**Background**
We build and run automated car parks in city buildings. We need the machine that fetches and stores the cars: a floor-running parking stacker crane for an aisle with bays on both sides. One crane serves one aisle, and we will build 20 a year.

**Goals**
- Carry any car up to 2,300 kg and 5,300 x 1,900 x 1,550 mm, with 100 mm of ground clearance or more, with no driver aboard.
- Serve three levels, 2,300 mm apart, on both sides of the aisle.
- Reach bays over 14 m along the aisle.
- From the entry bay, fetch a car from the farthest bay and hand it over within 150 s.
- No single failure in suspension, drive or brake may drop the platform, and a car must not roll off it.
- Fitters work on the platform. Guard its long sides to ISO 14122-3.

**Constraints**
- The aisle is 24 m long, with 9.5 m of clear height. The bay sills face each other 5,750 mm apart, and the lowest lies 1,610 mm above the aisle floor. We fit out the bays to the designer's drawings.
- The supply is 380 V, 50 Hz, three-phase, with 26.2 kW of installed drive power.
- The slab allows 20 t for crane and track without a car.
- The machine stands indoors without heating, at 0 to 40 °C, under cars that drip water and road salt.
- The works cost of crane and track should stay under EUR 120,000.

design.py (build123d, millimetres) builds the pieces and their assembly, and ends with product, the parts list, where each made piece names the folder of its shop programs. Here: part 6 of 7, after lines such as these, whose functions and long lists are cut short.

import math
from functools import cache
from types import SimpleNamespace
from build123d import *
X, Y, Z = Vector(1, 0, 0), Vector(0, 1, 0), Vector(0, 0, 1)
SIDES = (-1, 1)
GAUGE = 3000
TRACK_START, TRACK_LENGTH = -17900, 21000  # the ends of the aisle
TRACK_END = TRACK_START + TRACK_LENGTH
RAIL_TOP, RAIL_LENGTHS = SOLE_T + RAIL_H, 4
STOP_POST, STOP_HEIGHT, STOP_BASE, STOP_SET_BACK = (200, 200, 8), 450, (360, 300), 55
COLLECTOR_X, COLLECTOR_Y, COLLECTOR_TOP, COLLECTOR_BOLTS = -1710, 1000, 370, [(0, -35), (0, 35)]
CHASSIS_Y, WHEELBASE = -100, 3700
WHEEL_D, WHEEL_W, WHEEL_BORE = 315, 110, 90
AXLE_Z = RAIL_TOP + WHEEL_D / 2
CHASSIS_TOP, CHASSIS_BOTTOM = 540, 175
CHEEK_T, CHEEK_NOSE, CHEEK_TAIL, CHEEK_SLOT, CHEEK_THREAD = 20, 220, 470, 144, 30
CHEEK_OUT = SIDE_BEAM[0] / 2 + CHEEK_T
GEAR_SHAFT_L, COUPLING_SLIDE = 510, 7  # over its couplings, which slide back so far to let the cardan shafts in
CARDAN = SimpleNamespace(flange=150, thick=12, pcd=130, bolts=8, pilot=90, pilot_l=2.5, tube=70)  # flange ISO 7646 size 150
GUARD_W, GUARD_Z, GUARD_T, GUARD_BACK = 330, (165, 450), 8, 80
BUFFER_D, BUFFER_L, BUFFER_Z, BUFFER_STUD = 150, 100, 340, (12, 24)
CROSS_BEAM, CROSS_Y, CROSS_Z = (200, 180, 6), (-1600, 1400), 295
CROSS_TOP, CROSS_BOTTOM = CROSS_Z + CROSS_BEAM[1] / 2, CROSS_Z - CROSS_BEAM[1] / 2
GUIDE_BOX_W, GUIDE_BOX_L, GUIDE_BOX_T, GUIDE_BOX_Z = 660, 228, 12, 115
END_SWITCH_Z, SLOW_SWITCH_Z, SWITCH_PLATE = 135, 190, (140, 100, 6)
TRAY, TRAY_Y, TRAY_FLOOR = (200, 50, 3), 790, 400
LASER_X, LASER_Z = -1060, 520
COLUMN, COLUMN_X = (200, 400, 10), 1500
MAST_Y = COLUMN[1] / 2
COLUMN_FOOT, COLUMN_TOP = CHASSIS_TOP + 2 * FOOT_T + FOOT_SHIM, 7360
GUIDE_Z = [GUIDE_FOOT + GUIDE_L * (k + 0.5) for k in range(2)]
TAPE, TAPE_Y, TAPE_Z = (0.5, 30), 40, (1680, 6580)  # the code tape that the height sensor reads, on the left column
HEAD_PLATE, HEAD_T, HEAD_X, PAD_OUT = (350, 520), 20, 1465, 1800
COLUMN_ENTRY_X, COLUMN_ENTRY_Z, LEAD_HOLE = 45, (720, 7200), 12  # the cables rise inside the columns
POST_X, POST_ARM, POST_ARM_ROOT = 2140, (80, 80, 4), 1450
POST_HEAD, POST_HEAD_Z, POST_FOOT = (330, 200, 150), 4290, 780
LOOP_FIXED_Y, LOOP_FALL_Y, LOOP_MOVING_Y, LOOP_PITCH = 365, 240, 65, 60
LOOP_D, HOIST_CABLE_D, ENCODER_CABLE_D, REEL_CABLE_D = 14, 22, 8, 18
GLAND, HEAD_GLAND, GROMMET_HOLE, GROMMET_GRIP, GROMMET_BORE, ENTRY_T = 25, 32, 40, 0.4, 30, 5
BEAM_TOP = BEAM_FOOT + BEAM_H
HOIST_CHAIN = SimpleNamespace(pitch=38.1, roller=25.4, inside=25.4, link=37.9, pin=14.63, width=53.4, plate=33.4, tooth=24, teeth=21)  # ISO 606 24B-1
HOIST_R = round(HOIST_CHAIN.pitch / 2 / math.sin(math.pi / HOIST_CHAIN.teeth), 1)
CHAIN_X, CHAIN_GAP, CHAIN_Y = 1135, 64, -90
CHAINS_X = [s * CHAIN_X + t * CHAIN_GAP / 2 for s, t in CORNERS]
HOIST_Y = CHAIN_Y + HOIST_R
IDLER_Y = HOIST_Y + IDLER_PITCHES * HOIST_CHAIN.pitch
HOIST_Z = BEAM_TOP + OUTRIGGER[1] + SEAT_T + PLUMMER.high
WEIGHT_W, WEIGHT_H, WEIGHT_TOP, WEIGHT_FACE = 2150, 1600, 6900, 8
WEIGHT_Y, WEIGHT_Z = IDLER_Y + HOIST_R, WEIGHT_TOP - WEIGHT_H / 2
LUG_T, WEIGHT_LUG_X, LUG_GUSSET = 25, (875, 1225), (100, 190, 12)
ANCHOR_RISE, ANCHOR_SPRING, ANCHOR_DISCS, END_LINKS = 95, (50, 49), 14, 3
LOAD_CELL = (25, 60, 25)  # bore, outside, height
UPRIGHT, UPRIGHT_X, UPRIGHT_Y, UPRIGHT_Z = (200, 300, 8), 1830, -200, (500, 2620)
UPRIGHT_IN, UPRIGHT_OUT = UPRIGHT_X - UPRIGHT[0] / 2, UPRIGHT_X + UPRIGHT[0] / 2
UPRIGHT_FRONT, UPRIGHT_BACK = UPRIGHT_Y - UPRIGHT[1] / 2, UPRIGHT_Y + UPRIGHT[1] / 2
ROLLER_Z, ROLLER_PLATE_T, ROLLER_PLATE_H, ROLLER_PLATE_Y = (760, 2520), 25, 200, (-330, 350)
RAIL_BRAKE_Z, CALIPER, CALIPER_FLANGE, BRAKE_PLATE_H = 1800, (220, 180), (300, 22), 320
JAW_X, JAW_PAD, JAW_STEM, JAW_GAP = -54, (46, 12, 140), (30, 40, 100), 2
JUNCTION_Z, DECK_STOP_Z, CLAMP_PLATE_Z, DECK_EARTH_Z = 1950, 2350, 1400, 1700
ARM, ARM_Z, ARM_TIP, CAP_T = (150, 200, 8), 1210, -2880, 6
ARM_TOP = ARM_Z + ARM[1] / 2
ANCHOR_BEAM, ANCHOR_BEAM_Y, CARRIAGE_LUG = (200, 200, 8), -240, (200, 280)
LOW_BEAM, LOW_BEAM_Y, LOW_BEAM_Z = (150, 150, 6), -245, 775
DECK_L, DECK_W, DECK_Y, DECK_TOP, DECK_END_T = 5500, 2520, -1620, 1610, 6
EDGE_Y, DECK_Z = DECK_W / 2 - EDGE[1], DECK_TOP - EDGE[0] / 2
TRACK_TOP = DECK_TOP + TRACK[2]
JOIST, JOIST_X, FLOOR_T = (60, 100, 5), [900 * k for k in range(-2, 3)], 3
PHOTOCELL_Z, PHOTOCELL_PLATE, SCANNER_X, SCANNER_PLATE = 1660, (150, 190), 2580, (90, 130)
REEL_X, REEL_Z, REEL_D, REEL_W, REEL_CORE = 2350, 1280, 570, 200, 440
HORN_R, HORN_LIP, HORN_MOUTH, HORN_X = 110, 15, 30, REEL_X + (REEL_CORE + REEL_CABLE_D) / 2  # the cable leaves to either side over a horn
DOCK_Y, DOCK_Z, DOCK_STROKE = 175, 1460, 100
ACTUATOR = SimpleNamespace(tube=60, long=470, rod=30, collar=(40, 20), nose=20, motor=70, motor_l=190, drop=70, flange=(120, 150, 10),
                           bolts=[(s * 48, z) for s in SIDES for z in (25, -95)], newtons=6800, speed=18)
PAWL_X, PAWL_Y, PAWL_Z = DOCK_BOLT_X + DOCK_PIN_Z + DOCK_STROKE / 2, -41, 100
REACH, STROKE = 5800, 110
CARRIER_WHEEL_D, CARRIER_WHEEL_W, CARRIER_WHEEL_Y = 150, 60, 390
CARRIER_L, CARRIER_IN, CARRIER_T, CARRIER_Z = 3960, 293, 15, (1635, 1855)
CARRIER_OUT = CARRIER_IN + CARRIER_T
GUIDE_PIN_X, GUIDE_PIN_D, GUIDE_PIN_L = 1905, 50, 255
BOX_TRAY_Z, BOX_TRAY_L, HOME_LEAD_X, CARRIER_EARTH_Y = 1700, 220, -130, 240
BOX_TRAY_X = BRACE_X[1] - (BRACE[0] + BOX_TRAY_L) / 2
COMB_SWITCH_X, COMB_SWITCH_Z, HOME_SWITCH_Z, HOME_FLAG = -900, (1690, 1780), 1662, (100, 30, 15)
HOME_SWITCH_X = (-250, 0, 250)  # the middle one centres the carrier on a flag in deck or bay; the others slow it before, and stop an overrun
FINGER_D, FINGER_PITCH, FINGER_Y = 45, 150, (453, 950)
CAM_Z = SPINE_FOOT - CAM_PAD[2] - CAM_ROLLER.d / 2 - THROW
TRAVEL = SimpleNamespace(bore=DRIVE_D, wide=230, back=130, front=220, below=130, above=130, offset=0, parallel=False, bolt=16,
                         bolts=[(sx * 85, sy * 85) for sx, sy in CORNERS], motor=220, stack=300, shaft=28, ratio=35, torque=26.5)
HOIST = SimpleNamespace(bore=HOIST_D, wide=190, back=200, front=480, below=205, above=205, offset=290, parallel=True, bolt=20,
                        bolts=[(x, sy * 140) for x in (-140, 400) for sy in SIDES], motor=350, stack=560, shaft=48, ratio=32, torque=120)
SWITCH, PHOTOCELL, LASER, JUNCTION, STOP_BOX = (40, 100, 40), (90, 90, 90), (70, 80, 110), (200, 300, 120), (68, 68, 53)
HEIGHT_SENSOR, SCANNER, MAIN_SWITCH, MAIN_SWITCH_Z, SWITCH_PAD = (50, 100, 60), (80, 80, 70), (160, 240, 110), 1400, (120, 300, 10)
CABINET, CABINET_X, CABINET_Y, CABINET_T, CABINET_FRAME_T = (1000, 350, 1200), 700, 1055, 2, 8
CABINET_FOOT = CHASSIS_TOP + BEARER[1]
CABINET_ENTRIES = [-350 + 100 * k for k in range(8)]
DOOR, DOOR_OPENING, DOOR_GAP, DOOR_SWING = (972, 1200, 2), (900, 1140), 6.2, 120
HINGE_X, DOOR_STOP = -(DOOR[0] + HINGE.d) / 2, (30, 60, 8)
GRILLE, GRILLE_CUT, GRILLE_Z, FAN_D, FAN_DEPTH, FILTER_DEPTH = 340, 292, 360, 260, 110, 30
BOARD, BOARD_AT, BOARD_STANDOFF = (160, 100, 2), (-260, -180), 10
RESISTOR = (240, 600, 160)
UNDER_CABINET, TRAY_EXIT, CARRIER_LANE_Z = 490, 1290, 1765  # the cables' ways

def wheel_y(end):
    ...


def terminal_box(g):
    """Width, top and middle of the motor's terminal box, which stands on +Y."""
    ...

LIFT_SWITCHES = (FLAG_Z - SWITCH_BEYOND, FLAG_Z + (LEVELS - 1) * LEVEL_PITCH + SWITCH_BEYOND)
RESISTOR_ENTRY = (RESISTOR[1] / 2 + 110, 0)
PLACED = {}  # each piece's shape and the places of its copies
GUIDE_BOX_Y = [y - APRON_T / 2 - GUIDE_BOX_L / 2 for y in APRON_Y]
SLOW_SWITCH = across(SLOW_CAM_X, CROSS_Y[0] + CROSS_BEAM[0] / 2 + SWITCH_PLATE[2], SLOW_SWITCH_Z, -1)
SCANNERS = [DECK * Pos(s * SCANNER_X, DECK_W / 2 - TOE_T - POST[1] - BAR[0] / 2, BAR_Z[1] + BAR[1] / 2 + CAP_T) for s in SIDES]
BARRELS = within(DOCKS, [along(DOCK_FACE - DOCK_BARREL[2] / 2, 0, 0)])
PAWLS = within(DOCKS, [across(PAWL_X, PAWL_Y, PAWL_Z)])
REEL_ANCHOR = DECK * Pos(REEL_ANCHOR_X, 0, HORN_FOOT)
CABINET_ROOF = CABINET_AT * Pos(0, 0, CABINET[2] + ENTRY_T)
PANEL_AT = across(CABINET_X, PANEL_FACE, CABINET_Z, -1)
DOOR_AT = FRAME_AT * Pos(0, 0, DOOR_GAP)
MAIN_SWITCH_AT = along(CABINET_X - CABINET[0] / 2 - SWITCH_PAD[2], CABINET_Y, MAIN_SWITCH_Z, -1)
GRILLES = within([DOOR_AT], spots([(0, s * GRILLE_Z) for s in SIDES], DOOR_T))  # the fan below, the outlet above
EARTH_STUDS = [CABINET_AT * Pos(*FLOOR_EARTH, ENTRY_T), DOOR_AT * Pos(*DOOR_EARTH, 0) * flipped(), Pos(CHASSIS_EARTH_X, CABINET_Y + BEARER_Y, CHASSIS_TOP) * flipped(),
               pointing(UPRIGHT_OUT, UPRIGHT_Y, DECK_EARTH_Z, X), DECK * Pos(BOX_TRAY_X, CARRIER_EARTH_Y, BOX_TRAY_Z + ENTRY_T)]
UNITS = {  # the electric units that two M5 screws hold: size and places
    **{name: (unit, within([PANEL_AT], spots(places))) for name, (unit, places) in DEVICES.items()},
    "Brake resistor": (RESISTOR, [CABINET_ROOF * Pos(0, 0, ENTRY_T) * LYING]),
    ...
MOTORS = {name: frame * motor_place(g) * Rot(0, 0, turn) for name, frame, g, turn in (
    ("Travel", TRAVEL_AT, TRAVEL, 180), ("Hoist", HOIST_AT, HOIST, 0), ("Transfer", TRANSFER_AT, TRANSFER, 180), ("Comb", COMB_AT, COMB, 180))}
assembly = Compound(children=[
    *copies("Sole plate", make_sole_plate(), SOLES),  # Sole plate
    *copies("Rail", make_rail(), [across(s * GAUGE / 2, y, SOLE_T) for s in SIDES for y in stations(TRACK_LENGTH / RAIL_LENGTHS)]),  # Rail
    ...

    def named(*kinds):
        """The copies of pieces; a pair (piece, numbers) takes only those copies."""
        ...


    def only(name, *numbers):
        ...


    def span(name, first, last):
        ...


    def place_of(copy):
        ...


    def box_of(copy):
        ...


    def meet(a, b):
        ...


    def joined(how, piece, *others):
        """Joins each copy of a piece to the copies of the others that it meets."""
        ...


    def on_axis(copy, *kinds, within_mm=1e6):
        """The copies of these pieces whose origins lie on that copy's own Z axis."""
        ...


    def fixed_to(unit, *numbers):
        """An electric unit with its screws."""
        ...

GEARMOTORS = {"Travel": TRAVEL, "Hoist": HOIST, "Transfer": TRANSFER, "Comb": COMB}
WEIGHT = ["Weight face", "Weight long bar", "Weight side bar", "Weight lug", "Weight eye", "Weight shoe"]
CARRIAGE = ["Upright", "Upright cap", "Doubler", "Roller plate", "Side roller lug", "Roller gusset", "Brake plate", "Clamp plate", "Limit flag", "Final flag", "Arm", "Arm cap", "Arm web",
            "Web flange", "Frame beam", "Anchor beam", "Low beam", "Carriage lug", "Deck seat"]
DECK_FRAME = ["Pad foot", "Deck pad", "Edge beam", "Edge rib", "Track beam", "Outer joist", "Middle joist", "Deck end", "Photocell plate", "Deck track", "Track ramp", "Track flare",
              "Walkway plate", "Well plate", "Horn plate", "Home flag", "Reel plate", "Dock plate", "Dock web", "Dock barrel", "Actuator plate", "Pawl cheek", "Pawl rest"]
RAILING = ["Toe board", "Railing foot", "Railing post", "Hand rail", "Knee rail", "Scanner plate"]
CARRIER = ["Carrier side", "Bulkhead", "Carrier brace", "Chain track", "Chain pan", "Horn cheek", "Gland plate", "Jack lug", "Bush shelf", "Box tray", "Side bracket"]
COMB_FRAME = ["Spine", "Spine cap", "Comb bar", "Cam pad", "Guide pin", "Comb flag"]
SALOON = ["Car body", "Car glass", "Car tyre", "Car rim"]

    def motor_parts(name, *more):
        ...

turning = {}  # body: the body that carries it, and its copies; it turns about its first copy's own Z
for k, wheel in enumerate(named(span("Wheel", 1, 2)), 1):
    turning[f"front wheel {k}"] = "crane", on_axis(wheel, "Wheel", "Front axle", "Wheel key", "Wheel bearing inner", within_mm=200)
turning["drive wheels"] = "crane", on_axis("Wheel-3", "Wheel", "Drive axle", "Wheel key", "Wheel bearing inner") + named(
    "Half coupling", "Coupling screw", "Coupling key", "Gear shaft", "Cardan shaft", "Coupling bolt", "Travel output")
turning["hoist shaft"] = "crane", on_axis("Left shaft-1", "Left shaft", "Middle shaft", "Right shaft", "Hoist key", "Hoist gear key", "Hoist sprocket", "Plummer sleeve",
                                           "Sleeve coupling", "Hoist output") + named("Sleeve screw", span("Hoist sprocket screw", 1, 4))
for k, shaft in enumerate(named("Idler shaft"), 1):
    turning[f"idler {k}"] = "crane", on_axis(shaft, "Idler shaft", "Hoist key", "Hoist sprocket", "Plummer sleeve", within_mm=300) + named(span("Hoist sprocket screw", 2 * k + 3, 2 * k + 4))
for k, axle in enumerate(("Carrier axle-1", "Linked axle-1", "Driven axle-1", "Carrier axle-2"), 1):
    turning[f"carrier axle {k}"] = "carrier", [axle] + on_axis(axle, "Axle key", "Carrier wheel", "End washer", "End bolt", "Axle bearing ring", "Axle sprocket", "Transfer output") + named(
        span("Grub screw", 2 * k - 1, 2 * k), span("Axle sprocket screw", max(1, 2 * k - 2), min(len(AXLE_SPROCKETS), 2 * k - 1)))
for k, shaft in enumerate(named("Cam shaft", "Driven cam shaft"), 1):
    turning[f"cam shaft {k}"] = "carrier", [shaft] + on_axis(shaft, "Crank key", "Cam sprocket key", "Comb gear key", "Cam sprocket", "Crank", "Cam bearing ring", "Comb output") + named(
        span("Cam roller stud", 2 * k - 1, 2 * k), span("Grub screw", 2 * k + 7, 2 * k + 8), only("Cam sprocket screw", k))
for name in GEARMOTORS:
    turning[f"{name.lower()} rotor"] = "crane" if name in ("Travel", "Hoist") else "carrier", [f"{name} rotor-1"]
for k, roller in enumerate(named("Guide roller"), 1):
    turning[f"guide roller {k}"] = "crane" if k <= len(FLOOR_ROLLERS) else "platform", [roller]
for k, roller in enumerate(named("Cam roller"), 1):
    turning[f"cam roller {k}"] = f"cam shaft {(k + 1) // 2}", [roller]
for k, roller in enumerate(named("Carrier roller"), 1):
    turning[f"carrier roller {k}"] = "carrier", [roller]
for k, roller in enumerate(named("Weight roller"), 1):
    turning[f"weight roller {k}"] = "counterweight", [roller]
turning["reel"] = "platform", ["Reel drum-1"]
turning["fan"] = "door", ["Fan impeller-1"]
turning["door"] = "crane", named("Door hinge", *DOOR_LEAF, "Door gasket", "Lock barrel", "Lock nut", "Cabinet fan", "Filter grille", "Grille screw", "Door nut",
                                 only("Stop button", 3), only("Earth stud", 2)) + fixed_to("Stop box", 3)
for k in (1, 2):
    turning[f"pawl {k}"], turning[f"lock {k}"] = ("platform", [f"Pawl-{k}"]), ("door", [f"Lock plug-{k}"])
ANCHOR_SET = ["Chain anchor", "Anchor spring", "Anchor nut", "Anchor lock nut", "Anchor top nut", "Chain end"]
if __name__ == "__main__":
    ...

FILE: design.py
    bodies = {
        "track": named("Sole plate", "Rail", "Rail clip", "Centre lug", "Centre rail", "Stop base", "Stop post", "Laser target", "Floor bracket", "Floor anchor", "Slow cam", "Long cam",
                       "Conductor housing", "Conductor bars", "Conductor bolt"),
        "counterweight": named(*WEIGHT, "Weight fill", span("Lug gusset", 1, 4), "Weight pin", "Weight washer", "Weight nut", "Roller washer", "Roller bolt", *(span(name, 5, 8) for name in ANCHOR_SET)),
        "platform": named(*CARRIAGE, *DECK_FRAME, *RAILING, span("Lug gusset", 5, 8), span("Cable horn", 1, 2), "Deck washer", "Deck bolt", "Railing bolt", "Railing nut", "Aerial mast",
                          "Reel body", "Reel bolt", "Rail brake", "Rail brake bolt", "Dock bush", "Dock actuator", "Actuator bolt", "Pawl screw", "Pawl nut", only("Earth stud", 4),
                          *(span(name, 5, 16) for name in ("Roller spacer", "Guide roller stud", "Guide roller nut")), "Load cell", *(span(name, 1, 4) for name in ANCHOR_SET),
                          span("Gland", 5, 8), span("Stop button", 1, 2))
        + fixed_to("Photocell") + fixed_to("Deck scanner") + fixed_to("Height sensor") + fixed_to("Deck junction box") + fixed_to("Stop box", 1, 2),
        **{f"dock {k}": [f"{name}-{k}" for name in ("Dock bolt", "Dock pin", "Dock rod")] for k in (1, 2)},
        "carrier": named(*CARRIER, span("Cable horn", 3, 4), "Reel gland", "Carrier buffer", "Guide bush", "Bush washer", "Bush bolt", "Axle bearing", "Cam bearing", "Axle bearing bolt",
                         "Cam bearing bolt", "Axle nut plate", "Cam nut plate", "Slot bolt", "Jack screw", *motor_parts("Transfer"), *motor_parts("Comb"),
                         "Carrier case bolt", "Axle chain", "Cam chain", "Carrier roller stud", "Carrier roller nut", only("Earth stud", 5))
        + fixed_to("Carrier switch") + fixed_to("Carrier junction box"),
        "comb": named(*COMB_FRAME, "Finger", "Comb cover", "Cover screw", *SALOON),  # the car stays on the comb; in use a bay's fingers take it as the comb sinks
        **{f"brake jaw {k}": [jaw] for k, jaw in enumerate(named("Rail brake jaw"), 1)},
        **{body: parts for body, (_, parts) in turning.items()},
    }
    taken = {copy for parts in bodies.values() for copy in parts}
    bodies["crane"] = [copy for copy in named(*PLACED) if copy not in taken]

    # ---- Joins; welds are MAG fillets, and butt welds where lengths meet, ground flush where rollers pass; the rails are thermite welded on site, and the earth studs arc welded ----
    WELDS = [
        ("Rail", "Rail"), ("Centre rail", "Centre lug", "Centre rail"), ("Stop post", "Stop base", "Laser target"), ("Floor bracket", "Slow cam", "Long cam"),
        ("Wheel cheek", "Side beam"), ("Wheel lid", "Wheel cheek"), ("Cross beam", "Wheel cheek"), ("Middle beam", "Side beam"),
        ("Apron", "Cross beam"), ("Roller shelf", "Apron"), ("Guide box side", "Apron", "Roller shelf"), ("Guide box front", "Guide box side"),
        ("Seat plate", "Side beam"), ("Bearer", "Side beam"), ("Cable tray", "Side beam"), ("Tow arm", "Side beam"), ("Cross beam", "Laser stand", "Switch plate", "Travel torque plate"),
        ("Column stub", "Foot plate", "Column"), ("Head plate", "Column"), ("Tie", "Column", "Column stub"), ("Tie knee", "Tie", "Column", "Column stub"),
        ("Weight guide", "Tie", "Weight guide"), ("Guide strip", "Column", "Column stub", "Guide strip"), ("Post arm", "Column", "Post head"), ("Post stay", "Column stub"),
        ("Signal trough", "Post head", "Post stay"), ("Power trough", "Post head", "Post stay"),
        ("Beam flange", "Beam web", "Beam pad"), ("Beam rib", "Beam web"), ("Outrigger", "Beam flange", "Block seat"), ("Hoist bed", "Beam flange"),
        ("Hoist torque plate", "Beam flange"), ("Chain keeper", "Keeper top"),
        ("Weight face", "Weight long bar", "Weight side bar", "Weight shoe"), ("Weight long bar", "Weight lug", "Weight eye", "Weight fill"), ("Weight fill", "Weight fill", only("Weight face", 2)),
        ("Lug gusset", "Weight lug", "Weight side bar", "Carriage lug", "Anchor beam"),
        ("Upright", "Upright cap", "Doubler", "Roller plate", "Roller gusset", "Brake plate", "Clamp plate", "Limit flag", "Final flag", "Anchor beam"), ("Doubler", "Arm", "Arm web", "Web flange"),
        ("Roller plate", "Side roller lug", "Roller gusset", "Low beam"), ("Arm", "Arm cap", "Arm web", "Frame beam", "Deck seat"), ("Web flange", "Arm web"), ("Carriage lug", "Anchor beam"),
        ("Deck pad", "Pad foot", "Edge beam", "Track beam"), ("Edge beam", "Edge rib", "Outer joist", "Deck end"), ("Deck end", "Photocell plate"),
        ("Track beam", "Outer joist", "Middle joist", "Deck end", "Deck track", "Track ramp", "Reel plate", "Dock plate", "Dock web"),
        ("Track ramp", "Deck track", "Track flare", "Dock plate"), ("Track flare", "Deck track"), ("Dock barrel", "Dock plate", "Dock web"),
        ("Actuator plate", "Middle joist"), ("Pawl cheek", "Actuator plate", "Dock web", "Pawl rest"),
        ("Walkway plate", "Edge beam", "Outer joist", "Deck end", "Deck track"), ("Horn plate", span("Cable horn", 1, 2)),
        *((floor, "Middle joist", "Deck track", "Dock web", "Dock plate", "Pawl cheek", "Home flag") for floor in ("Well plate", "Horn plate")),
        ("Railing post", "Railing foot", "Toe board", "Hand rail", "Knee rail"), ("Aerial mast", "Hand rail"), ("Scanner plate", "Knee rail"),
        ("Carrier side", "Bulkhead", "Carrier brace", "Bush shelf", "Box tray", "Side bracket", "Jack lug", "Chain pan"), ("Carrier brace", "Chain track", "Horn cheek"),
        ("Horn cheek", "Cable horn", "Gland plate"), ("Spine", "Spine cap", "Finger", "Comb bar", "Cam pad"), ("Comb bar", "Guide pin", "Comb flag"),
        ("Cabinet shell", "Cabinet floor", "Cabinet roof", "Cabinet frame", "Panel rail", "Switch pad"), ("Cabinet frame", "Door stop", "Frame hinge"),
        ("Cabinet door", "Door rib", "Door rail", "Door hinge"),
        ("Earth stud", "Cabinet floor", "Cabinet door", "Bearer", "Upright", "Box tray"),
    ]
    joins = [
        *(join for weld in WELDS for join in joined("weld", *weld)),
        *joined("press", "Wheel", "Front axle", "Drive axle"), *joined("press", "Wheel bearing inner", "Front axle", "Drive axle"),
        *joined("press", "Shaft seal", "Seal housing"), *joined("press", "Foot dowel", "Seat plate"), *joined("press", "Guide dowel", only("Guide rail", 1, 3)),
        *joined("press", "Crank", "Cam shaft", "Driven cam shaft"), *joined("press", "Dock bush", "Dock barrel"), *joined("press", "Dock pin", "Dock bolt"),
        *joined("glue", "Code tape", "Column"), *joined("glue", "Door gasket", "Cabinet door"),
        *joined("press", "Plummer sleeve", "Left shaft", "Right shaft", "Idler shaft"),  # an adapter sleeve slides on, and its nut then draws it tight
        *joined("clamp", "Rail clip", "Rail"), *joined("linked", "Chain end", "Chain anchor"),
        *joined("press", "Grommet", "Column stub", "Cabinet floor", "Cabinet roof"),
        *(join for join in joined("rests", "Car tyre", "Finger") if abs(place_of(join[0]).position.X - place_of(join[1]).position.X) < FINGER_PITCH),
    ]

    # ---- Joints ----
    def own_z(copy):
        return (place_of(copy) * Pos(0, 0, 1)).position - place_of(copy).position

    def hinge(body):
        carrier, parts = turning[body]
        return {"name": body, "type": "hinge", "on": carrier, "moves": body, "at": place_of(parts[0]).position, "axis": own_z(parts[0])}

    BUFFER_NOSE = WHEELBASE / 2 + CHEEK_NOSE + CHEEK_T + GUARD_T + BUFFER_L
    TRAVEL_RANGE = [TRACK_START - STOP_SET_BACK - CHASSIS_Y + BUFFER_NOSE, TRACK_END + STOP_SET_BACK - CHASSIS_Y - BUFFER_NOSE]
    LIFT_RANGE = [CHASSIS_TOP + BUFFER_L - LOW_BEAM_Z + LOW_BEAM[1] / 2, COLUMN_TOP + HEAD_T - BUFFER_L - ROLLER_Z[1] - ROLLER_PLATE_H / 2]
    hinges = {body: hinge(body) for body in turning}
    hinges["cam shaft 2"]["range"] = [-180, 0]
    hinges["door"].update(range=[-DOOR_SWING, 0], after={"lock 1": 90, "lock 2": 90}, holds_by=["Lock plug-1", "Cabinet frame-1"])
    for k in (1, 2):
        hinges[f"lock {k}"].update(range=[0, 90], holds_by=[f"Lock barrel-{k}", f"Lock plug-{k}"])
    DOCKED = {"dock 1": DOCK_STROKE, "dock 2": DOCK_STROKE}
    hinges["reel"]["holds_by"] = ["Reel body-1", "Reel drum-1"]  # its spring winds the cable in and the carrier draws it out; it is not coupled to the transfer
    joints = [
        # The crane stands on its rails by its weight; it lifts off only once the four hooks under the rail heads are unbolted
        {"name": "travel", "type": "slide", "on": "track", "moves": "crane", "at": [0, CHASSIS_Y, RAIL_TOP], "axis": [0, 1, 0], "range": TRAVEL_RANGE, "lifts_off": True},
        {"name": "lift", "type": "slide", "on": "crane", "moves": "platform", "at": [0, MAST_Y, DECK_TOP], "axis": [0, 0, 1], "range": LIFT_RANGE},
        {"name": "counterweight", "type": "slide", "on": "crane", "moves": "counterweight", "at": [0, WEIGHT_Y, WEIGHT_Z], "axis": [0, 0, 1], "range": [-LIFT_RANGE[1], -LIFT_RANGE[0]]},
        # Once the docks are made and their pawls down, the carrier runs right off the deck, on to the bay's own tracks
        {"name": "transfer", "type": "slide", "on": "platform", "moves": "carrier", "at": [0, DECK_Y, TRACK_TOP], "axis": [1, 0, 0], "range": [-REACH, REACH], "after": DOCKED,
         "lifts_off": True, "comes_out": True},
        *({"name": f"dock {k}", "type": "slide", "on": "platform", "moves": f"dock {k}", "at": at.position, "axis": s * X, "range": [0, DOCK_STROKE]}
          for k, (s, at) in enumerate(zip(SIDES, BARRELS), 1)),
        {"name": "comb lift", "type": "slide", "on": "carrier", "moves": "comb", "at": [GUIDE_PIN_X, DECK_Y, CAM_Z], "axis": [0, 0, 1], "range": [-STROKE, 0]},
        *hinges.values(),
    ]
    stops = [
        {"joint": "travel", "at": TRAVEL_RANGE[0], "between": ["Buffer-1", "Stop post-1"]},
        {"joint": "travel", "at": TRAVEL_RANGE[1], "between": ["Buffer-2", "Stop post-2"]},
        {"joint": "lift", "at": LIFT_RANGE[0], "between": ["Low beam-1", "Buffer-5"]},
        {"joint": "lift", "at": LIFT_RANGE[1], "between": ["Roller plate-2", "Buffer-9"]},
        *({"joint": f"dock {k}", "at": end, "between": [f"Dock rod-{k}", f"Dock actuator-{k}"]} for k in (1, 2) for end in (0, DOCK_STROKE)),
        {"joint": "door", "at": 0, "between": ["Door gasket-1", "Cabinet frame-1"]},
        {"joint": "door", "at": -DOOR_SWING, "between": ["Cabinet door-1", "Door stop-1"]},
    ]
    for k, jaw in enumerate(named("Rail brake jaw")):  # they stand open, as the solenoids hold them while the lift runs
        name, caliper, rail = f"brake jaw {k + 1}", f"Rail brake-{k // 2 + 1}", f"Guide rail-{k // 2 * len(GUIDE_Z) + 1}"
        joints.append({"name": name, "type": "slide", "on": "platform", "moves": name, "at": place_of(jaw).position, "axis": -SIDES[k % 2] * Y,
                       "range": [0, JAW_GAP], "holds_by": [caliper, jaw]})
        stops += [{"joint": name, "at": 0, "between": [jaw, caliper]}, {"joint": name, "at": JAW_GAP, "between": [jaw, rail]}]

    loops = [{"type": "slot", "between": [f"pawl {k}", f"dock {k}"], "at": (at * Pos(-DOCK_STROKE / 2, -PAWL_Z, 0)).position, "axis": Y,
              "along": ((at * Pos(-DOCK_STROKE / 2, -PAWL_Z, 0)).position - at.position).normalized()} for k, at in enumerate(PAWLS, 1)]

    def rolls_on(wheel, slide, *rails):
        """A wheel that the slide turns as it rolls along its rail."""
        body = next(body for body, (_, parts) in turning.items() if wheel in parts)
        gap = lambda rail: sum(max(a0 - b1, b0 - a1, 0) for (a0, a1), (b0, b1) in zip(box_of(wheel), box_of(rail)))
        return {"follows": body, "drive": slide, "between": [wheel, min(named(*rails), key=gap)], "friction": True}

    CHAIN_TURN = 360 / (HOIST_CHAIN.teeth * HOIST_CHAIN.pitch)  # degrees of the sprockets for each mm of lift
    couples = [
        # Rollers with side play turn only while they touch, and so follow nothing
        *(rolls_on(wheel, "travel", "Rail") for wheel in named(span("Wheel", 1, 3))),
        *(rolls_on(roller, "lift", "Guide rail") for roller in named(only("Guide roller", 5, 8, 9, 12))),
        rolls_on("Carrier wheel-5", "transfer", "Deck track"),
        *({"follows": f"carrier axle {axle}", "drive": f"carrier axle {by}", "between": [f"Axle sprocket-{a}", f"Axle sprocket-{b}"], "belt": f"Axle chain-{(a + 1) // 2}", "ratio": 1}
          for axle, by, a, b in ((2, 3, 3, 4), (1, 2, 1, 2), (4, 3, 6, 5))),
        {"follows": "counterweight", "drive": "lift", "ratio": -1, "cable": True},
        {"follows": "hoist shaft", "drive": "lift", "ratio": -CHAIN_TURN, "cable": True},
        *({"follows": f"idler {(k + 1) // 2}", "drive": "hoist shaft", "between": [f"Hoist sprocket-{k + 4}", f"Hoist sprocket-{k}"], "belt": f"Hoist chain-{k}", "ratio": 1} for k in range(1, 5)),
        {"follows": "cam shaft 1", "drive": "cam shaft 2", "between": ["Cam sprocket-1", "Cam sprocket-2"], "belt": "Cam chain-1", "ratio": 1},
        *({"follows": f"{name.lower()} rotor", "drive": shaft, "ratio": GEARMOTORS[name].ratio, "between": [f"{name} rotor-1", f"{name} output-1"], "unit": True}
          for name, shaft in (("Travel", "drive wheels"), ("Hoist", "hoist shaft"), ("Transfer", "carrier axle 3"), ("Comb", "cam shaft 2"))),
    ]

    def drive(joint, name, efficiency, radius=None):
        """What a gearmotor gives at its joint; radius: of the wheel that works a slide."""
        g = GEARMOTORS[name]
        torque, turns = g.torque * g.ratio * efficiency, 1450 / 60 / g.ratio
        rated, speed = (1000 * torque / radius, math.tau * radius * turns) if radius else (torque, 360 * turns)
        return {"joint": joint, "by": [f"{name} motor-1", f"{name} rotor-1"], "rated": round(rated), "peak": round(1.8 * rated), "speed": round(speed), "brake": True}

    drives = [drive("travel", "Travel", 0.94, WHEEL_D / 2), drive("lift", "Hoist", 0.95, HOIST_R),
              drive("transfer", "Transfer", 0.94, CARRIER_WHEEL_D / 2), drive("cam shaft 2", "Comb", 0.7),
              *({"joint": f"dock {k}", "by": [f"Dock actuator-{k}", f"Dock rod-{k}"], "rated": ACTUATOR.newtons, "peak": ACTUATOR.newtons, "speed": ACTUATOR.speed, "brake": True} for k in (1, 2))]

    # ---- Chains and cables ----
    def run(d, *legs, finish="black rubber", bend=4):
        """A cable round the corners given, bent at so many diameters. Each leg is a body and its points; it hangs free between two legs."""
        through = []
        for body, *points in legs:
            points = [Vector(p) for p in points]
            through.append([body, points[0], (points[1] - points[0]).normalized()])
            for a, b, c in zip(points, points[1:], points[2:]):
                into, out = (b - a).normalized(), (c - b).normalized()
                cut = min(bend * d * math.tan(math.radians(into.get_angle(out)) / 2), 0.49 * (b - a).length, 0.49 * (c - b).length)
                through += [[body, b - into * cut, into], [body, b + out * cut, out]]
            through.append([body, points[-1], (points[-1] - points[-2]).normalized()])
        return {"d": d, "finish": finish, "through": through}

    def hoist_chain(x):  # a strand for the hanging runs, which passes on inside the links that lie over the sprockets
        """One row of link plates of a 24B-1 chain: from the carriage over the driven sprocket and the idler to the counterweight."""
        rise, top = LUG_T + ANCHOR_RISE + END_LINKS * HOIST_CHAIN.pitch + HOIST_CHAIN.plate / 2, HOIST_Z + HOIST_R
        lean, slope = HOIST_R * math.sqrt(0.5), math.sqrt(0.5)
        return {"d": 14, "finish": "blackened steel", "through": [
            ["platform", [x, CHAIN_Y, ARM_TOP + rise], Z], ["crane", [x, CHAIN_Y, HOIST_Z], Z], ["hoist shaft", [x, HOIST_Y - lean, HOIST_Z + lean], [0, slope, slope]],
            ["crane", [x, HOIST_Y, top], Y], ["crane", [x, IDLER_Y, top], Y], [f"idler {1 + (x > 0)}", [x, IDLER_Y + lean, HOIST_Z + lean], [0, slope, -slope]],
            ["crane", [x, WEIGHT_Y, HOIST_Z], -Z], ["counterweight", [x, WEIGHT_Y, WEIGHT_TOP + rise], -Z]]}

    def points(frame, *local):
        return [(frame * Pos(*p)).position for p in local]

    def device(name, end, across_by=0, out=40, copy=0):
        """A terminal on the top (end 1) or the bottom (end -1) of a unit in the cabinet."""
        unit, places = UNITS[name]
        return points(places[copy], (-across_by, end * unit[1] / 2, out))[0]

    def board_plug(x):
        return points(PANEL_AT, (BOARD_AT[0] + x, BOARD_AT[1] - BOARD[1] / 2 + 6, BOARD_STANDOFF + BOARD[2] + 5))[0]

    def wire(d, a, b, level, finish="black plastic"):
        """From one terminal to another, along a level of the panel."""
        return run(d, ("crane", a, (a.X, a.Y, level), (b.X, b.Y, level), b), finish=finish)

    def leave(start, entry, dx=0, dy=0):
        """From a terminal down through a grommet of the cabinet's floor."""
        x, y = CABINET_X + CABINET_ENTRIES[entry] + dx, CABINET_Y + dy
        bends = [] if math.hypot(start.X - x, start.Y - y) < 1 else [start - 60 * Z, (x, y, max(start.Z - 260, CABINET_FOOT + 40))]
        return [start, *bends, (x, y, UNDER_CABINET)]

    def tray(way, d, side, lane, rise):
        """On along a lane of the chassis' tray, and up at its end."""
        x, y, floor, end = way[-1][0], TRAY_Y + lane, TRAY_FLOOR + TRAY[2] + d / 2, side * TRAY_EXIT
        return [*way, (x, y, UNDER_CABINET), (x + side * 190, y, floor), (end, y, floor), (end, y, rise)]

    def column(way, side, hole, dx=0):
        """On through a grommet into a column."""
        x, (_, y, z) = side * (COLUMN_X + hole * COLUMN_ENTRY_X) + dx, way[-1]
        return [*way, (x, y, z), (x, MAST_Y + 80, z)]

    def over_the_top(way, side, x):
        """Up the column, out of its head and along the back of the top beam."""
        head, back = (side * COLUMN_X, MAST_Y + 80, COLUMN_ENTRY_Z[1]), COLUMN[1] + 130
        return [*way, head, (head[0], back, head[2]), (head[0], back, BEAM_TOP - 60), (x, back, BEAM_TOP - 60)]

    def hanging_loop(start, entry, side, hole, lane):
        """Up a post's trough, over its head, and in a loop to the carriage's junction box."""
        way = tray(leave(start, entry), LOOP_D, side, lane, CABINET_FOOT + 20 * hole)
        x, (_, y, z), crest = side * POST_X + hole * LOOP_PITCH, way[-1], POST_HEAD_Z + 110
        plug = Vector(side * (UPRIGHT_OUT + JUNCTION[2] / 2) + 30 * hole, UPRIGHT_Y + 50, JUNCTION_Z - JUNCTION[1] / 2)
        return run(LOOP_D, ("crane", *way, (x, y, z), (x, LOOP_FIXED_Y, z), (x, LOOP_FIXED_Y, crest), (x, LOOP_FALL_Y, crest), (x, LOOP_FALL_Y, POST_HEAD_Z - 100)),
                   ("platform", (x, LOOP_MOVING_Y, CLAMP_PLATE_Z - 100), (x, LOOP_MOVING_Y, CLAMP_PLATE_Z + 120), plug - 120 * Z, plug))

    def terminals(name, lead=130):
        """Into a motor's terminal box."""
        _, top, middle = terminal_box(GEARMOTORS[name])
        return points(MOTORS[name], (0, top + lead, middle), (0, top, middle))

    def encoder(name):
        g = GEARMOTORS[name]
        return points(MOTORS[name], *((0, 0, g.stack + 0.25 * g.motor + z) for z in (130, 46)))

    def brake_lead(name):
        g = GEARMOTORS[name]
        (box, top, middle), z = terminal_box(g), g.stack + 0.125 * g.motor
        return run(6, (turning[f"{name.lower()} rotor"][0], *points(MOTORS[name], (0, top - 15, middle + box / 2), (0, top - 15, z), (0, 0.36 * g.motor, z))))

    def field_terminal(entry, dx=0, dy=0):
        return device("Terminal rail", -1, CABINET_ENTRIES[entry] + 1.5 * dx, 25 + dy)

    def signal(entry, dx, dy, side, lane, rise):
        return tray(leave(field_terminal(entry, dx, dy), entry, dx, dy), 6, side, lane, rise)

    def lift_switch(entry, side, k):
        way = column(signal(entry, 11, 8 * k - 4, side, -90 + 10 * k, COLUMN_ENTRY_Z[0]), side, 1, 10 * k - 5)
        return run(6, ("crane", *way, (side * COLUMN_X, 80, LIFT_SWITCHES[k]), (side * COLUMN_X, 0, LIFT_SWITCHES[k])))

    def forward(side, k, *end):
        """Over the middle beam, past the column's seat and along a side beam to the front of the chassis."""
        way, z = signal(7 if side < 0 else 6, 3 * abs(k - 1) - 11, 8 * k - 8, side, -70 + 10 * k, CHASSIS_TOP + 20 + 10 * k), LASER_Z - 10 * k
        inner, x = way[-1][0], side * (GAUGE / 2 - CHEEK_OUT - 10)
        return run(6, ("crane", *way, (inner, MAST_Y + 200, way[-1][2]), (inner, MAST_Y, z), (x, -MAST_Y, z), (x, end[0][1], z), *end))

    def earth(k, body, *way):
        """A green and yellow lead that ends between the nuts of an earth stud."""
        return run(6, (body, *way, *points(EARTH_STUDS[k], (50, 0, 11.3), (4, 0, 11.3))), finish="green plastic")

    def under_deck(side, x, z):
        """From a junction box down behind the deck."""
        start, back = Vector(side * x, UPRIGHT_Y - 70, JUNCTION_Z - JUNCTION[1] / 2), DECK_Y + DECK_W / 2 + 30
        return [start, start - 80 * Z, (side * x, back, DECK_TOP - 60), (side * x, back, z)]

    def on_carrier(d, face, lane, turn_x, *end):
        """From the -x or the +x face of the carrier's junction box along a lane over its axles."""
        start = Vector(BOX_TRAY_X + face * JUNCTION[0] / 2, DECK_Y + lane, CARRIER_LANE_Z)
        return run(d, ("carrier", start, (turn_x, start.Y, start.Z), *end))

    def home_lead(k, x):
        """Out through the carrier's side, and down to a switch."""
        hole, y = HOME_LEAD_X + 8 * (k - 1), DECK_Y + CARRIER_OUT + 36 - 6 * k
        return on_carrier(6, 1, 138 - 10 * k, hole, (hole, y, CARRIER_LANE_Z), (x, y, CARRIER_LANE_Z), (x, y, HOME_SWITCH_Z + SWITCH[0] / 2))

    def load_cell_lead(x):
        """Over the lug, along the anchor beam and round the back of the upright."""
        s, lane = math.copysign(1, x), 8 * (abs(x) < CHAIN_X)
        cell, z, back, front = ARM_TOP - LOAD_CELL[2] / 2, ARM_TOP + LUG_T + 10 + lane, UPRIGHT_BACK + 8, ANCHOR_BEAM_Y + ANCHOR_BEAM[0] / 2
        rise, plug = s * (UPRIGHT_X + 40 - lane), JUNCTION_Z - 100 + lane
        return run(5, ("platform", (x, CHAIN_Y + LOAD_CELL[1] / 2, cell), (x, -25, cell), (x, -25, z), (s * (CHAIN_X + 120), -25, z), (s * (CHAIN_X + 200), front, z),
                       (s * (UPRIGHT_IN - 15), front, z), (s * (UPRIGHT_IN - 15), back, z), (rise, back, z), (rise, back, plug), (s * box_out, back, plug), (s * box_out, UPRIGHT_Y + JUNCTION[0] / 2, plug)))

    def scanner_lead(s, at):
        """Up the upright and along the upper knee rail."""
        x, y, z = s * box_out, UPRIGHT_Y - 80, at.Z + 10
        return run(6, ("platform", (x, y, JUNCTION_Z + JUNCTION[1] / 2), (x, y, z), (x, at.Y, z), (at.X - s * SCANNER[0] / 2, at.Y, z)))

    def over_hinge(d, lane, way, fixed, moving, end, finish):
        """Up or down beside the door's hinges, where it only twists as the door opens; fixed and moving are the heights of its two clips."""
        x, sense = HINGE_X + 70 + 10 * lane, math.copysign(1, moving - fixed)
        frame = points(DOOR_AT, (x, fixed - 80 * sense, -110), (x, fixed, -110))
        door = points(DOOR_AT, (x, moving, -35), (x, moving + 60 * sense, -35))
        return run(d, ("crane", *way, (*tuple(way[-1])[:2], frame[0].Z), *frame), ("door", *door, *end), finish=finish)

    box_out, hoist_box, photocell_x = UPRIGHT_OUT + 30, terminal_box(HOIST), DECK_L / 2 + CAP_T + PHOTOCELL[2] / 2
    hoist_plug = points(MOTORS["Hoist"], (-hoist_box[0] / 2, hoist_box[1] - 45, hoist_box[2]))[0]
    hoist_way = over_the_top(column(tray(leave(device("Hoist inverter", -1, 20, 149), 1), HOIST_CABLE_D, 1, 5, COLUMN_ENTRY_Z[0]), 1, -1), 1, hoist_plug.X)
    encoder_way = over_the_top(column(tray(leave(device("Hoist inverter", -1, 112, 149), 2, -8), ENCODER_CABLE_D, -1, -35, COLUMN_ENTRY_Z[0]), -1, -1), -1, encoder("Hoist")[0].X)
    switch_in, switch_out = points(MAIN_SWITCH_AT, *((x, -MAIN_SWITCH[1] / 2, MAIN_SWITCH[2] / 2) for x in (45, 0)))
    supply_way = tray([switch_in, (switch_in.X, switch_in.Y, UNDER_CABINET)], 25, -1, 0, CABINET_FOOT + 60)
    travel_way, tacho_way = leave(device("Travel inverter", -1, -10, 149), 3), leave(device("Travel inverter", -1, -50, 149), 2, 8)
    earth_way, slow_plug = leave(field_terminal(4, 11), 4, 11), points(SLOW_SWITCH, (0, SWITCH[0] / 2, SWITCH[2] / 2))[0]
    resistor_top, door_stop = points(CABINET_ROOF, (RESISTOR_ENTRY[0], 0, ENTRY_T + RESISTOR[2] / 2))[0], UNITS["Stop box"][1][2].position
    reel_feed, well = Vector(REEL_X - 100, DECK_Y + 220, REEL_Z), DECK_TOP + FLOOR_T + 10
    fan_start, fan_plug = device("Terminal rail", 1, 35, 25), points(GRILLES[0], (-35, 0, -FAN_DEPTH))[0]
    anchor, sensor_plug = REEL_ANCHOR.position, points(UNITS["Height sensor"][1][0], (0, HEIGHT_SENSOR[1] / 2, HEIGHT_SENSOR[2] / 2))[0]

    inverters = [("Hoist inverter", 0), ("Travel inverter", 0), ("Carrier inverter", 0), ("Carrier inverter", 1)]
    floor_stud, _, chassis_stud, deck_stud, carrier_stud = (points(at, (50, 0, 11.3))[0] for at in EARTH_STUDS)

    # Supply rails
    #   380 V (the units are rated 400 V), 3 phases, neutral and earth, 80 A: conductor rail, collector, 5G16 cable, the lockable main switch outside the cabinet,
    #   main breaker, two contactors in series, four inverters; the three small inverters and the power supply each have a branch breaker.
    #   Each inverter has a DC link of its own, and its own braking resistor: the hoist's on the roof, the others built in.
    #   Earth: terminal rail to a stud each on cabinet, door and chassis; through the loops and the reel to the studs on carriage and carrier.
    #   24 V, 30 A: the power supply, fed behind the main breaker; it serves controller, safety relay, sensors, the cabinet's fan (2.5 A) and, through both contactors' fourth poles,
    #   the brake board (13 A) or the docks (18 A), which never work together. Orders from the car park's computer reach the controller over the conductor rail.
    # Motors, each with its brake pair in the same shielded cable, and its encoder on a cable of its own to the inverter
    #   travel 4 kW, 8.5 A: travel inverter, 4G2.5; brake 2 A from board output 1
    #   hoist 18.5 kW, 36 A, 65 A peak: hoist inverter with the braking resistor, 4G10 up the right column; brake 4 A from output 2; encoder up the left column
    #   transfer 1.5 kW, 3.6 A and comb 2.2 kW, 5 A: one carrier inverter each, 4G2.5 in the right hanging loops, then the reel's slip rings and
    #   its hybrid cable; brakes 1.3 and 1.5 A from outputs 3 and 4; their encoders go to the fieldbus inputs in the carrier's junction box
    #   rail brakes, 2 x 2 A: output 5, the third right loop and the deck's junction boxes
    #   docks, 2 x 9 A: the third right loop and the reversing relays in the deck's junction boxes; their end switches answer in the same cable
    #   A suppressor clamps each brake coil at 48 V, so that its current dies and the brake closes in about 50 ms
    # Inputs
    #   seven limit switches and the laser: terminal rail, controller and safety relay
    #   height sensor, four load cells, scanners, the docks' end switches and the five carrier switches: safety fieldbus in the junction boxes, left loop
    # Stop circuit, two channels at 24 V: the safety relay takes the four inverters' torque off and drops both contactors, and so all brakes and the rail brakes, on
    #   a stop button or a final limit
    #   a fall: the height sensor reads over 750 mm/s, or strays 10 mm from the hoist's encoder
    #   a slack, broken or overloaded chain: a load cell under 5 or over 25 kN
    #   over 100 mm/s within 300 mm of the lift's ends, or over 300 mm/s on a slow cam
    #   an overrun of the carrier's flag in a bay
    # Interlocks in the safety relay
    #   the transfer runs only with that dock out; travel and lift only with both docks in, the carrier home and the scanners finding nothing beyond the deck's ends
    cables = [
        *(hoist_chain(x + s * (HOIST_CHAIN.inside + HOIST_CHAIN.width) / 4) for x in CHAINS_X for s in SIDES),
        run(25, ("crane", *supply_way, (COLLECTOR_X, *supply_way[-1][1:]), (COLLECTOR_X, TRAY_Y, COLLECTOR_TOP - 50), (COLLECTOR_X, COLLECTOR_Y - 70, COLLECTOR_TOP - 50))),
        run(25, ("crane", *leave(device("Main breaker", -1, -10, 60), 0), (switch_out.X, switch_out.Y, UNDER_CABINET), switch_out)),
        wire(12, device("Main breaker", 1), device("Contactor", 1), 1230), wire(12, device("Contactor", -1), device("Contactor", -1, copy=1), 880),
        wire(12, device("Contactor", 1, -10, 20, 1), device("Hoist inverter", -1, -60, 20), 1205), wire(8, device("Contactor", 1, 0, 60, 1), device("Branch breakers", -1, -60, 60), 1235),
        wire(8, device("Branch breakers", 1, -70, 60), device("Travel inverter", -1, 30, 60), 1405),
        *(wire(8, device("Branch breakers", 1, 40 + 45 * k, 55 + 12 * k), device("Carrier inverter", -1, -30, 55 + 12 * k, k), 1450 - 30 * k) for k in range(2)),
        *(wire(5, device("Safety relay", 1, x, 100), device(name, -1, across_by, 100, copy), level, "red plastic")
          for (name, copy), x, across_by, level in zip(inverters, (-45, -33, 33, 45), (105, 50, -10, -10), (1255, 1390, 1440, 1420))),
        wire(6, device("Main breaker", 1, 30, 75), device("Branch breakers", -1, -95, 45), 1180), wire(6, device("Branch breakers", -1, -15, 60), device("Power supply", 1, 0, 75), 1190),
        wire(6, device("Power supply", -1, 10), device("Safety relay", -1, -10), 930, "blue plastic"),
        wire(6, device("Power supply", -1, -15, 90), device("Contactor", -1, -25, 90), 850, "blue plastic"), wire(6, device("Contactor", 1, 25, 15), device("Contactor", 1, -28, 15, 1), 1145, "blue plastic"),
        wire(6, device("Power supply", 1, 15), device("Controller", -1, -80), 1200, "blue plastic"), wire(6, device("Power supply", -1, -15), device("Terminal rail", 1, -120), 900, "blue plastic"),
        wire(6, device("Contactor", -1, 25, 17, 1), board_plug(60), 915, "blue plastic"), wire(8, board_plug(0), device("Terminal rail", 1, 180, 17), 890, "blue plastic"),
        wire(6, device("Controller", -1, 50, 25), board_plug(-60) + (BOARD[1] - 12) * Z, 1170, "grey plastic"),
        *(wire(5, device("Safety relay", 1, 10 - 20 * k, 90 + 20 * k), device("Contactor", 1, -20, 90 + 20 * k, k), 1150, "red plastic") for k in range(2)),
        wire(6, device("Safety relay", -1, 0, 45), device("Terminal rail", 1, 0, 45), 880, "red plastic"),
        *(wire(6, device("Controller", 1, 20 * k - 90, 30), device(name, -1, 10, 30, copy), 1375 + 12 * k, "green plastic")
          for k, (name, copy) in enumerate((("Travel inverter", 0), ("Carrier inverter", 0), ("Carrier inverter", 1)))),
        wire(6, device("Controller", -1, -100, 60), device("Hoist inverter", -1, 80, 100), 1215, "green plastic"),
        wire(8, device("Controller", -1, 100, 40), device("Terminal rail", 1, 290, 40), 900, "grey plastic"),
        over_hinge(6, 0, [device("Safety relay", -1, 25, 105)], -250, 40, [door_stop - 60 * Y, door_stop], "red plastic"),
        over_hinge(5, 1, [fan_start, fan_start + 35 * Z, fan_start + 35 * Z + 380 * X], -20, -300, [fan_plug - 30 * Y + 330 * X, fan_plug - 30 * Y, fan_plug], "blue plastic"),
        run(12, ("crane", device("Hoist inverter", 1, 0, 149), device("Hoist inverter", 1, 0, 149) + 55 * Z, resistor_top - 150 * Z, resistor_top, resistor_top - 110 * X)),

        run(14, ("crane", *travel_way, (travel_way[-1][0], 1560, UNDER_CABINET), (terminals("Travel")[0].X, 1560, UNDER_CABINET),
                 (terminals("Travel")[0].X, wheel_y(1), UNDER_CABINET), *terminals("Travel")), finish="orange plastic"),
        run(8, ("crane", *tacho_way, (tacho_way[-1][0], 1500, UNDER_CABINET), (TRAVEL.motor / 2 + 40, wheel_y(1), UNDER_CABINET),
                encoder("Travel")[0] + (TRAVEL.motor / 2 + 40) * X, *encoder("Travel"))),
        run(HOIST_CABLE_D, ("crane", *hoist_way, (*hoist_way[-1][:2], hoist_plug.Z), hoist_plug)),
        run(ENCODER_CABLE_D, ("crane", *encoder_way, (*encoder_way[-1][:2], HOIST_Z), *encoder("Hoist"))),
        earth(0, "crane", device("Terminal rail", -1, 365, 40), device("Terminal rail", -1, 365, 40) - 60 * Z, floor_stud + 60 * Z),
        over_hinge(6, 2, [device("Terminal rail", 1, 350, 40)], -290, -180, points(EARTH_STUDS[1], (4, 0, 11.3)), "green plastic"),
        earth(2, "crane", *earth_way, (chassis_stud.X, CABINET_Y + 60, UNDER_CABINET)),
        earth(3, "platform", (deck_stud.X, deck_stud.Y + 35, JUNCTION_Z - JUNCTION[1] / 2), deck_stud + 35 * Y),
        earth(4, "carrier", (carrier_stud.X + 35, DECK_Y + JUNCTION[1] / 2, carrier_stud.Z), carrier_stud + 35 * X),
        *(brake_lead(name) for name in GEARMOTORS),
        *(lift_switch(entry, side, k) for entry, side in ((7, -1), (6, 1)) for k in range(2)),
        forward(1, 0, (slow_plug.X, slow_plug.Y, LASER_Z), slow_plug), forward(-1, 0, (LASER_X - LASER[0] / 2, CROSS_Y[0] - 60, LASER_Z)),
        *(forward(-1, k, (s * (GUIDE_BOX_W + SWITCH[2]) / 2, CROSS_Y[0] + 10 * k, CROSS_TOP + 10), (s * (GUIDE_BOX_W + SWITCH[2]) / 2, GUIDE_BOX_Y[0], CROSS_TOP + 10),
                  (s * (GUIDE_BOX_W + SWITCH[2]) / 2, GUIDE_BOX_Y[0], END_SWITCH_Z + SWITCH[0] / 2)) for k, s in enumerate(SIDES, 1)),

        hanging_loop(device("Carrier inverter", -1, 25, 125), 4, 1, -1, 35), hanging_loop(device("Carrier inverter", -1, 25, 125, 1), 5, 1, 0, 55),
        hanging_loop(field_terminal(6), 6, 1, 1, 75), hanging_loop(field_terminal(7), 7, -1, 0, 60),
        *(run(6, ("platform", (s * box_out, UPRIGHT_Y, JUNCTION_Z + JUNCTION[1] / 2), (s * box_out, UPRIGHT_Y, DECK_STOP_Z - STOP_BOX[1] / 2))) for s in SIDES),
        *(run(8, ("platform", (s * box_out, UPRIGHT_Y + JUNCTION[0] / 2, JUNCTION_Z), (s * box_out, MAST_Y, JUNCTION_Z), (s * box_out, MAST_Y, RAIL_BRAKE_Z),
                  (s * (UPRIGHT_IN + 180), MAST_Y, RAIL_BRAKE_Z))) for s in SIDES),
        *(run(6, ("platform", *under_deck(s, box_out, ARM_TOP + 15), (s * box_out, DECK_Y - EDGE_Y, ARM_TOP + 15), (s * photocell_x, DECK_Y - EDGE_Y, ARM_TOP + 15),
                  (s * photocell_x, DECK_Y - EDGE_Y, PHOTOCELL_Z - PHOTOCELL[0] / 2))) for s in SIDES),
        run(10, ("platform", *under_deck(-1, box_out + 30, ARM_TOP + 50), (-box_out - 30, DECK_Y + 1000, ARM_TOP + 50), *reversed(
            [*under_deck(1, box_out + 30, ARM_TOP + 50), (box_out + 30, DECK_Y + 1000, ARM_TOP + 50)]))),
        run(REEL_CABLE_D, ("platform", *under_deck(1, box_out + 65, REEL_Z), (box_out + 65, reel_feed.Y, REEL_Z), reel_feed)),
        *(run(8, ("platform", *under_deck(s, box_out + 48, DOCK_Z - ACTUATOR.drop), (s * (box_out + 48), DECK_Y - s * DOCK_Y + ACTUATOR.motor / 2, DOCK_Z - ACTUATOR.drop))) for s in SIDES),
        *(load_cell_lead(x) for x in CHAINS_X), *(scanner_lead(s, at.position) for s, at in zip(SIDES, SCANNERS)),
        run(6, ("platform", (-box_out, UPRIGHT_Y + JUNCTION[0] / 2, JUNCTION_Z + 100), (-box_out, TAPE_Y, JUNCTION_Z + 100), (sensor_plug.X, TAPE_Y, JUNCTION_Z + 100), sensor_plug)),
        # With the carrier in a bay on the right, the reel's cable lies over the other two horns; it is drawn over one pair only
        run(REEL_CABLE_D, ("platform", (HORN_X, DECK_Y, REEL_Z), (HORN_X, DECK_Y, well), (HORN_X - 300, DECK_Y, well)),
            ("carrier", (CARRIER_L / 2, DECK_Y, well), (anchor.X, DECK_Y, well), anchor + 2 * HORN_R * Z, (anchor.X - 130, DECK_Y, CAM_Z), (BOX_TRAY_X + JUNCTION[0] / 2, DECK_Y, CAM_Z)), bend=7),
        on_carrier(14, 1, -45, terminals("Transfer")[1].X, terminals("Transfer")[1]), on_carrier(8, 1, 90, anchor.X, *encoder("Transfer")),
        on_carrier(14, 1, -70, terminals("Comb")[1].X, terminals("Comb")[1]), on_carrier(8, 1, -90, encoder("Comb")[0].X - 30, encoder("Comb")[0] - 30 * X, encoder("Comb")[1]),
        *(home_lead(k, x) for k, x in enumerate(HOME_SWITCH_X)),
        *(on_carrier(6, -1, 110 + 20 * k, COMB_SWITCH_X + 130, (COMB_SWITCH_X + 130, DECK_Y + CARRIER_IN - 20, z + 10), (COMB_SWITCH_X + SWITCH[1] / 2, DECK_Y + CARRIER_IN - 20, z + 10))
          for k, z in enumerate(COMB_SWITCH_Z)),
    ]

    # ---- Order of assembly ----
    def put(*kinds, way=None, travel=300, then=None):
        """Steps that bring copies in, several at a time where they don't touch. way: a vector, "out" (to the nearer bay),
        "in", "back" (along each copy's own -Z) or None (along its own +Z). Further pieces go in with the first, copy by copy.
        then: the further moves on the way out, for a copy at a given place."""
        steps = []
        for together in zip(*(named(kind) if not isinstance(kind, list) else kind for kind in kinds)):
            side = X * math.copysign(1, sum(box_of(together[0])[0]))
            come = way if isinstance(way, Vector) else {None: own_z(together[0]), "back": -own_z(together[0]), "out": side, "in": -side}[way]
            come = [round(v, 6) + 0 for v in come]
            route = {"path": [[v * travel for v in come], *map(list, then(place_of(together[0]).position))]} if then else {"from": come, "travel": travel}
            step = next((s for s in steps if {**s, **route} == s and not any(meet(a, b) for a in together for b in s["put"])), None)
            if step is None:
                steps.append(step := {"put": [], **route})
            step["put"] += together
        return steps

    def away(way, offset, distance):
        return way * math.copysign(distance, offset)

    def each(*kinds, **words):
        return [step for kind in kinds for step in put(kind, **words)]

    def group(name, steps, way, travel):
        return [{"group": name, "steps": steps}, {"put": [f"@{name}"], "from": way, "travel": travel}]

    def mount(name, *numbers, also=None):
        """An electric unit, then its screws."""
        parts = fixed_to(name, *numbers)
        units = [c for c in parts if c.startswith(name)]
        return put(units, *([[c.replace(name, also) for c in units]] if also else []), travel=150) + put(parts[len(units):], travel=60)

    def near(copy, *kinds, reach=1500):
        """The copies of these pieces that belong with that one."""
        centre = lambda c: Vector([sum(ends) / 2 for ends in box_of(c)])
        return [[c for c in named(kind) if (centre(c) - centre(copy)).length < reach] for kind in kinds]

    def gearmotor_step(name, way, travel):
        return put(*motor_parts(name, "output", "rotor"), way=way, travel=travel)

    def anchors(first, last, cells):
        rods, springs, nuts, lock_nuts, top_nuts, ends = (named(span(name, first, last)) for name in ANCHOR_SET)
        steps = []
        for rod, top_nut in zip(rods, top_nuts):
            steps += group(rod.lower(), put([rod]) + put([top_nut], way=-Z), Z, 400)
        return steps + put(cells, travel=150) + put(springs, travel=150) + put(nuts, travel=100) + put(lock_nuts, travel=100) + [{"put": ends, "in_place": "opened"}]

    def keyed(shaft, keys, way, travel):
        """A shaft gets its keys on the bench, then goes in."""
        side = (place_of(shaft) * Pos(1, 0, 0)).position - place_of(shaft).position
        return group(shaft.lower(), put([shaft]) + put(keys, way=side, travel=40), way, travel)

    def wheel_set(k, axle):
        """Wheel and bearings are pressed on the axle in the shop; the set rolls in from the end of its beam."""
        bearings = (on_axis(axle, kind, within_mm=200) for kind in ("Wheel bearing inner", "Wheel bearing outer"))
        steps = put([axle]) + put(only("Wheel key", k), way=Z, travel=40) + put(only("Wheel", k), way="back", travel=250) + put(*bearings, travel=250)
        return group(f"wheel set {k}", steps, away(Y, place_of(axle).position.Y - CHASSIS_Y, 1), 500)

    track = [
        *each("Sole plate", "Rail", "Rail clip", "Centre lug", "Centre rail", "Stop base", "Stop post", "Laser target", "Floor bracket", "Floor anchor", "Slow cam", "Long cam", way=Z),
        *put("Conductor housing", "Conductor bars", way=Z), *put("Conductor bolt", travel=60),
    ]
    chassis = [
        *put("Side beam", way=Z), *put(only("Wheel cheek", 2, 4, 5, 7), way="in"), *each("Cross beam", "Middle beam", "Cable tray", "Wheel lid", way=Z, travel=500),
        *put(only("Wheel cheek", 1, 3, 6, 8), way="out"), *each("Apron", "Roller shelf", "Guide box side", "Guide box front", way=-Y),
        *each("Travel torque plate", "Laser stand", "Switch plate", "Seat plate", "Bearer", way=Z), *put("Tow arm", way=-X), *put(only("Earth stud", 3), travel=100), *mount("Limit switch", 7),
        *(step for k, axle in enumerate(named("Front axle", "Drive axle"), 1) for step in wheel_set(k, axle)),
        *each("Housing shim", "Bearing cap", "Seal housing", "Shaft seal", travel=200), *put("Housing bolt", travel=60),
        *put(span("Coupling key", 1, 2), way=Z, travel=40), *put(span("Half coupling", 1, 2), travel=150),
        *group("travel drive", [*gearmotor_step("Travel", Z, 100), *keyed("Gear shaft-1", named(span("Coupling key", 3, 5)), X, 500),
                                *put(span("Half coupling", 3, 4), travel=150)], Z, 600),
        *put("Travel case bolt", travel=70),
        *({"put": [shaft], "path": [-own_z(shaft) * (CARDAN.pilot_l + 0.5), 500 * Z], "aside": {coupling: -own_z(shaft) * COUPLING_SLIDE}}
          for shaft, coupling in zip(named("Cardan shaft"), named(span("Half coupling", 3, 4)))),
        *put("Coupling bolt", travel=45, then=lambda at: [away(Y, at.Y - wheel_y(1), 30), away(Z, at.Z - AXLE_Z, 900)]), *put("Coupling screw", travel=40),
        *put(span("Roller spacer", 1, 4), way=-Z, travel=100), *put(span("Guide roller stud", 1, 4), span("Guide roller", 1, 4), way=-Z, travel=150),
        *put(span("Guide roller nut", 1, 4), travel=280, then=lambda at: [200 * Y, 600 * Z]),
        *put("End plate"), *put("Wheel guard", way="back"), *each("Guard bolt", span("Buffer", 1, 8), travel=100), *mount("Limit switch", 1, 2), *mount("Laser sensor", also="Laser lens"),
    ]
    mast = [
        *each("Foot plate", "Column stub", "Column", way=Z), *each("Tie", "Tie knee", "Weight guide", way=Y, travel=500), *put("Head plate"), *put("Guide strip", way="out"),
        *each("Post arm", "Post stay", way=Y), *each("Post head", "Signal trough", "Power trough", way=-Y), *put(only("Guide rail", 1, 3), way="out"), *put("Guide dowel", travel=100),
        *put(only("Guide rail", 2, 4), way=Z, travel=40, then=lambda at: [away(X, at.X, 300)]), *put("Guide screw", travel=100), *put("Code tape", way="out"),
        *mount("Limit switch", 3, 4, 5, 6), *each(span("Gland", 1, 4), "Encoder gland", "Hoist gland", span("Grommet", 1, 4), travel=30),
    ]
    counterweight = [
        *put(only("Weight face", 2), way=Y), *each("Weight long bar", "Weight side bar", *(only("Weight fill", k) for k in (3, 2, 1)), only("Weight face", 1), way=-Y),
        *each("Weight lug", "Weight eye", way=Z), *put("Weight shoe", way=-Y), *put(span("Lug gusset", 1, 4), way="out"),
        *each("Weight pin", "Weight washer", "Weight nut", "Weight roller", "Roller washer", "Roller bolt"), *anchors(5, 8, []),
    ]
    FRONT_ROLLERS, REAR_ROLLERS = (5, 7, 9, 11), (6, 8, 10, 12)
    carriage = [
        *put("Upright"), *each("Roller plate", "Brake plate", way="in"), *each("Anchor beam", "Low beam", "Doubler", "Arm", "Arm cap", way=-Y, travel=500), *each("Arm web", "Web flange", way="out"),
        *each("Frame beam", "Deck seat", span("Upright cap", 1, 2), "Carriage lug", way=Z), *put(span("Upright cap", 3, 4), way=-Z), *each("Limit flag", "Final flag", way="in"),
        *each(span("Lug gusset", 5, 8), "Roller gusset", "Side roller lug", way=Y), *put("Clamp plate", way="out"), *put(only("Earth stud", 4)),
        *put(only("Roller spacer", *FRONT_ROLLERS), way="back", travel=60),
        *put(*(only(name, *FRONT_ROLLERS, *range(13, 17)) for name in ("Guide roller stud", "Guide roller")), way="back", travel=100),
        *each(span("Roller spacer", 13, 16), only("Guide roller nut", *FRONT_ROLLERS, *range(13, 17)), travel=60),
        *mount("Height sensor"), *mount("Deck junction box"), *mount("Stop box", 1, 2, also="Stop button"), *put(span("Gland", 5, 8), travel=30), *anchors(1, 4, named("Load cell")),
    ]
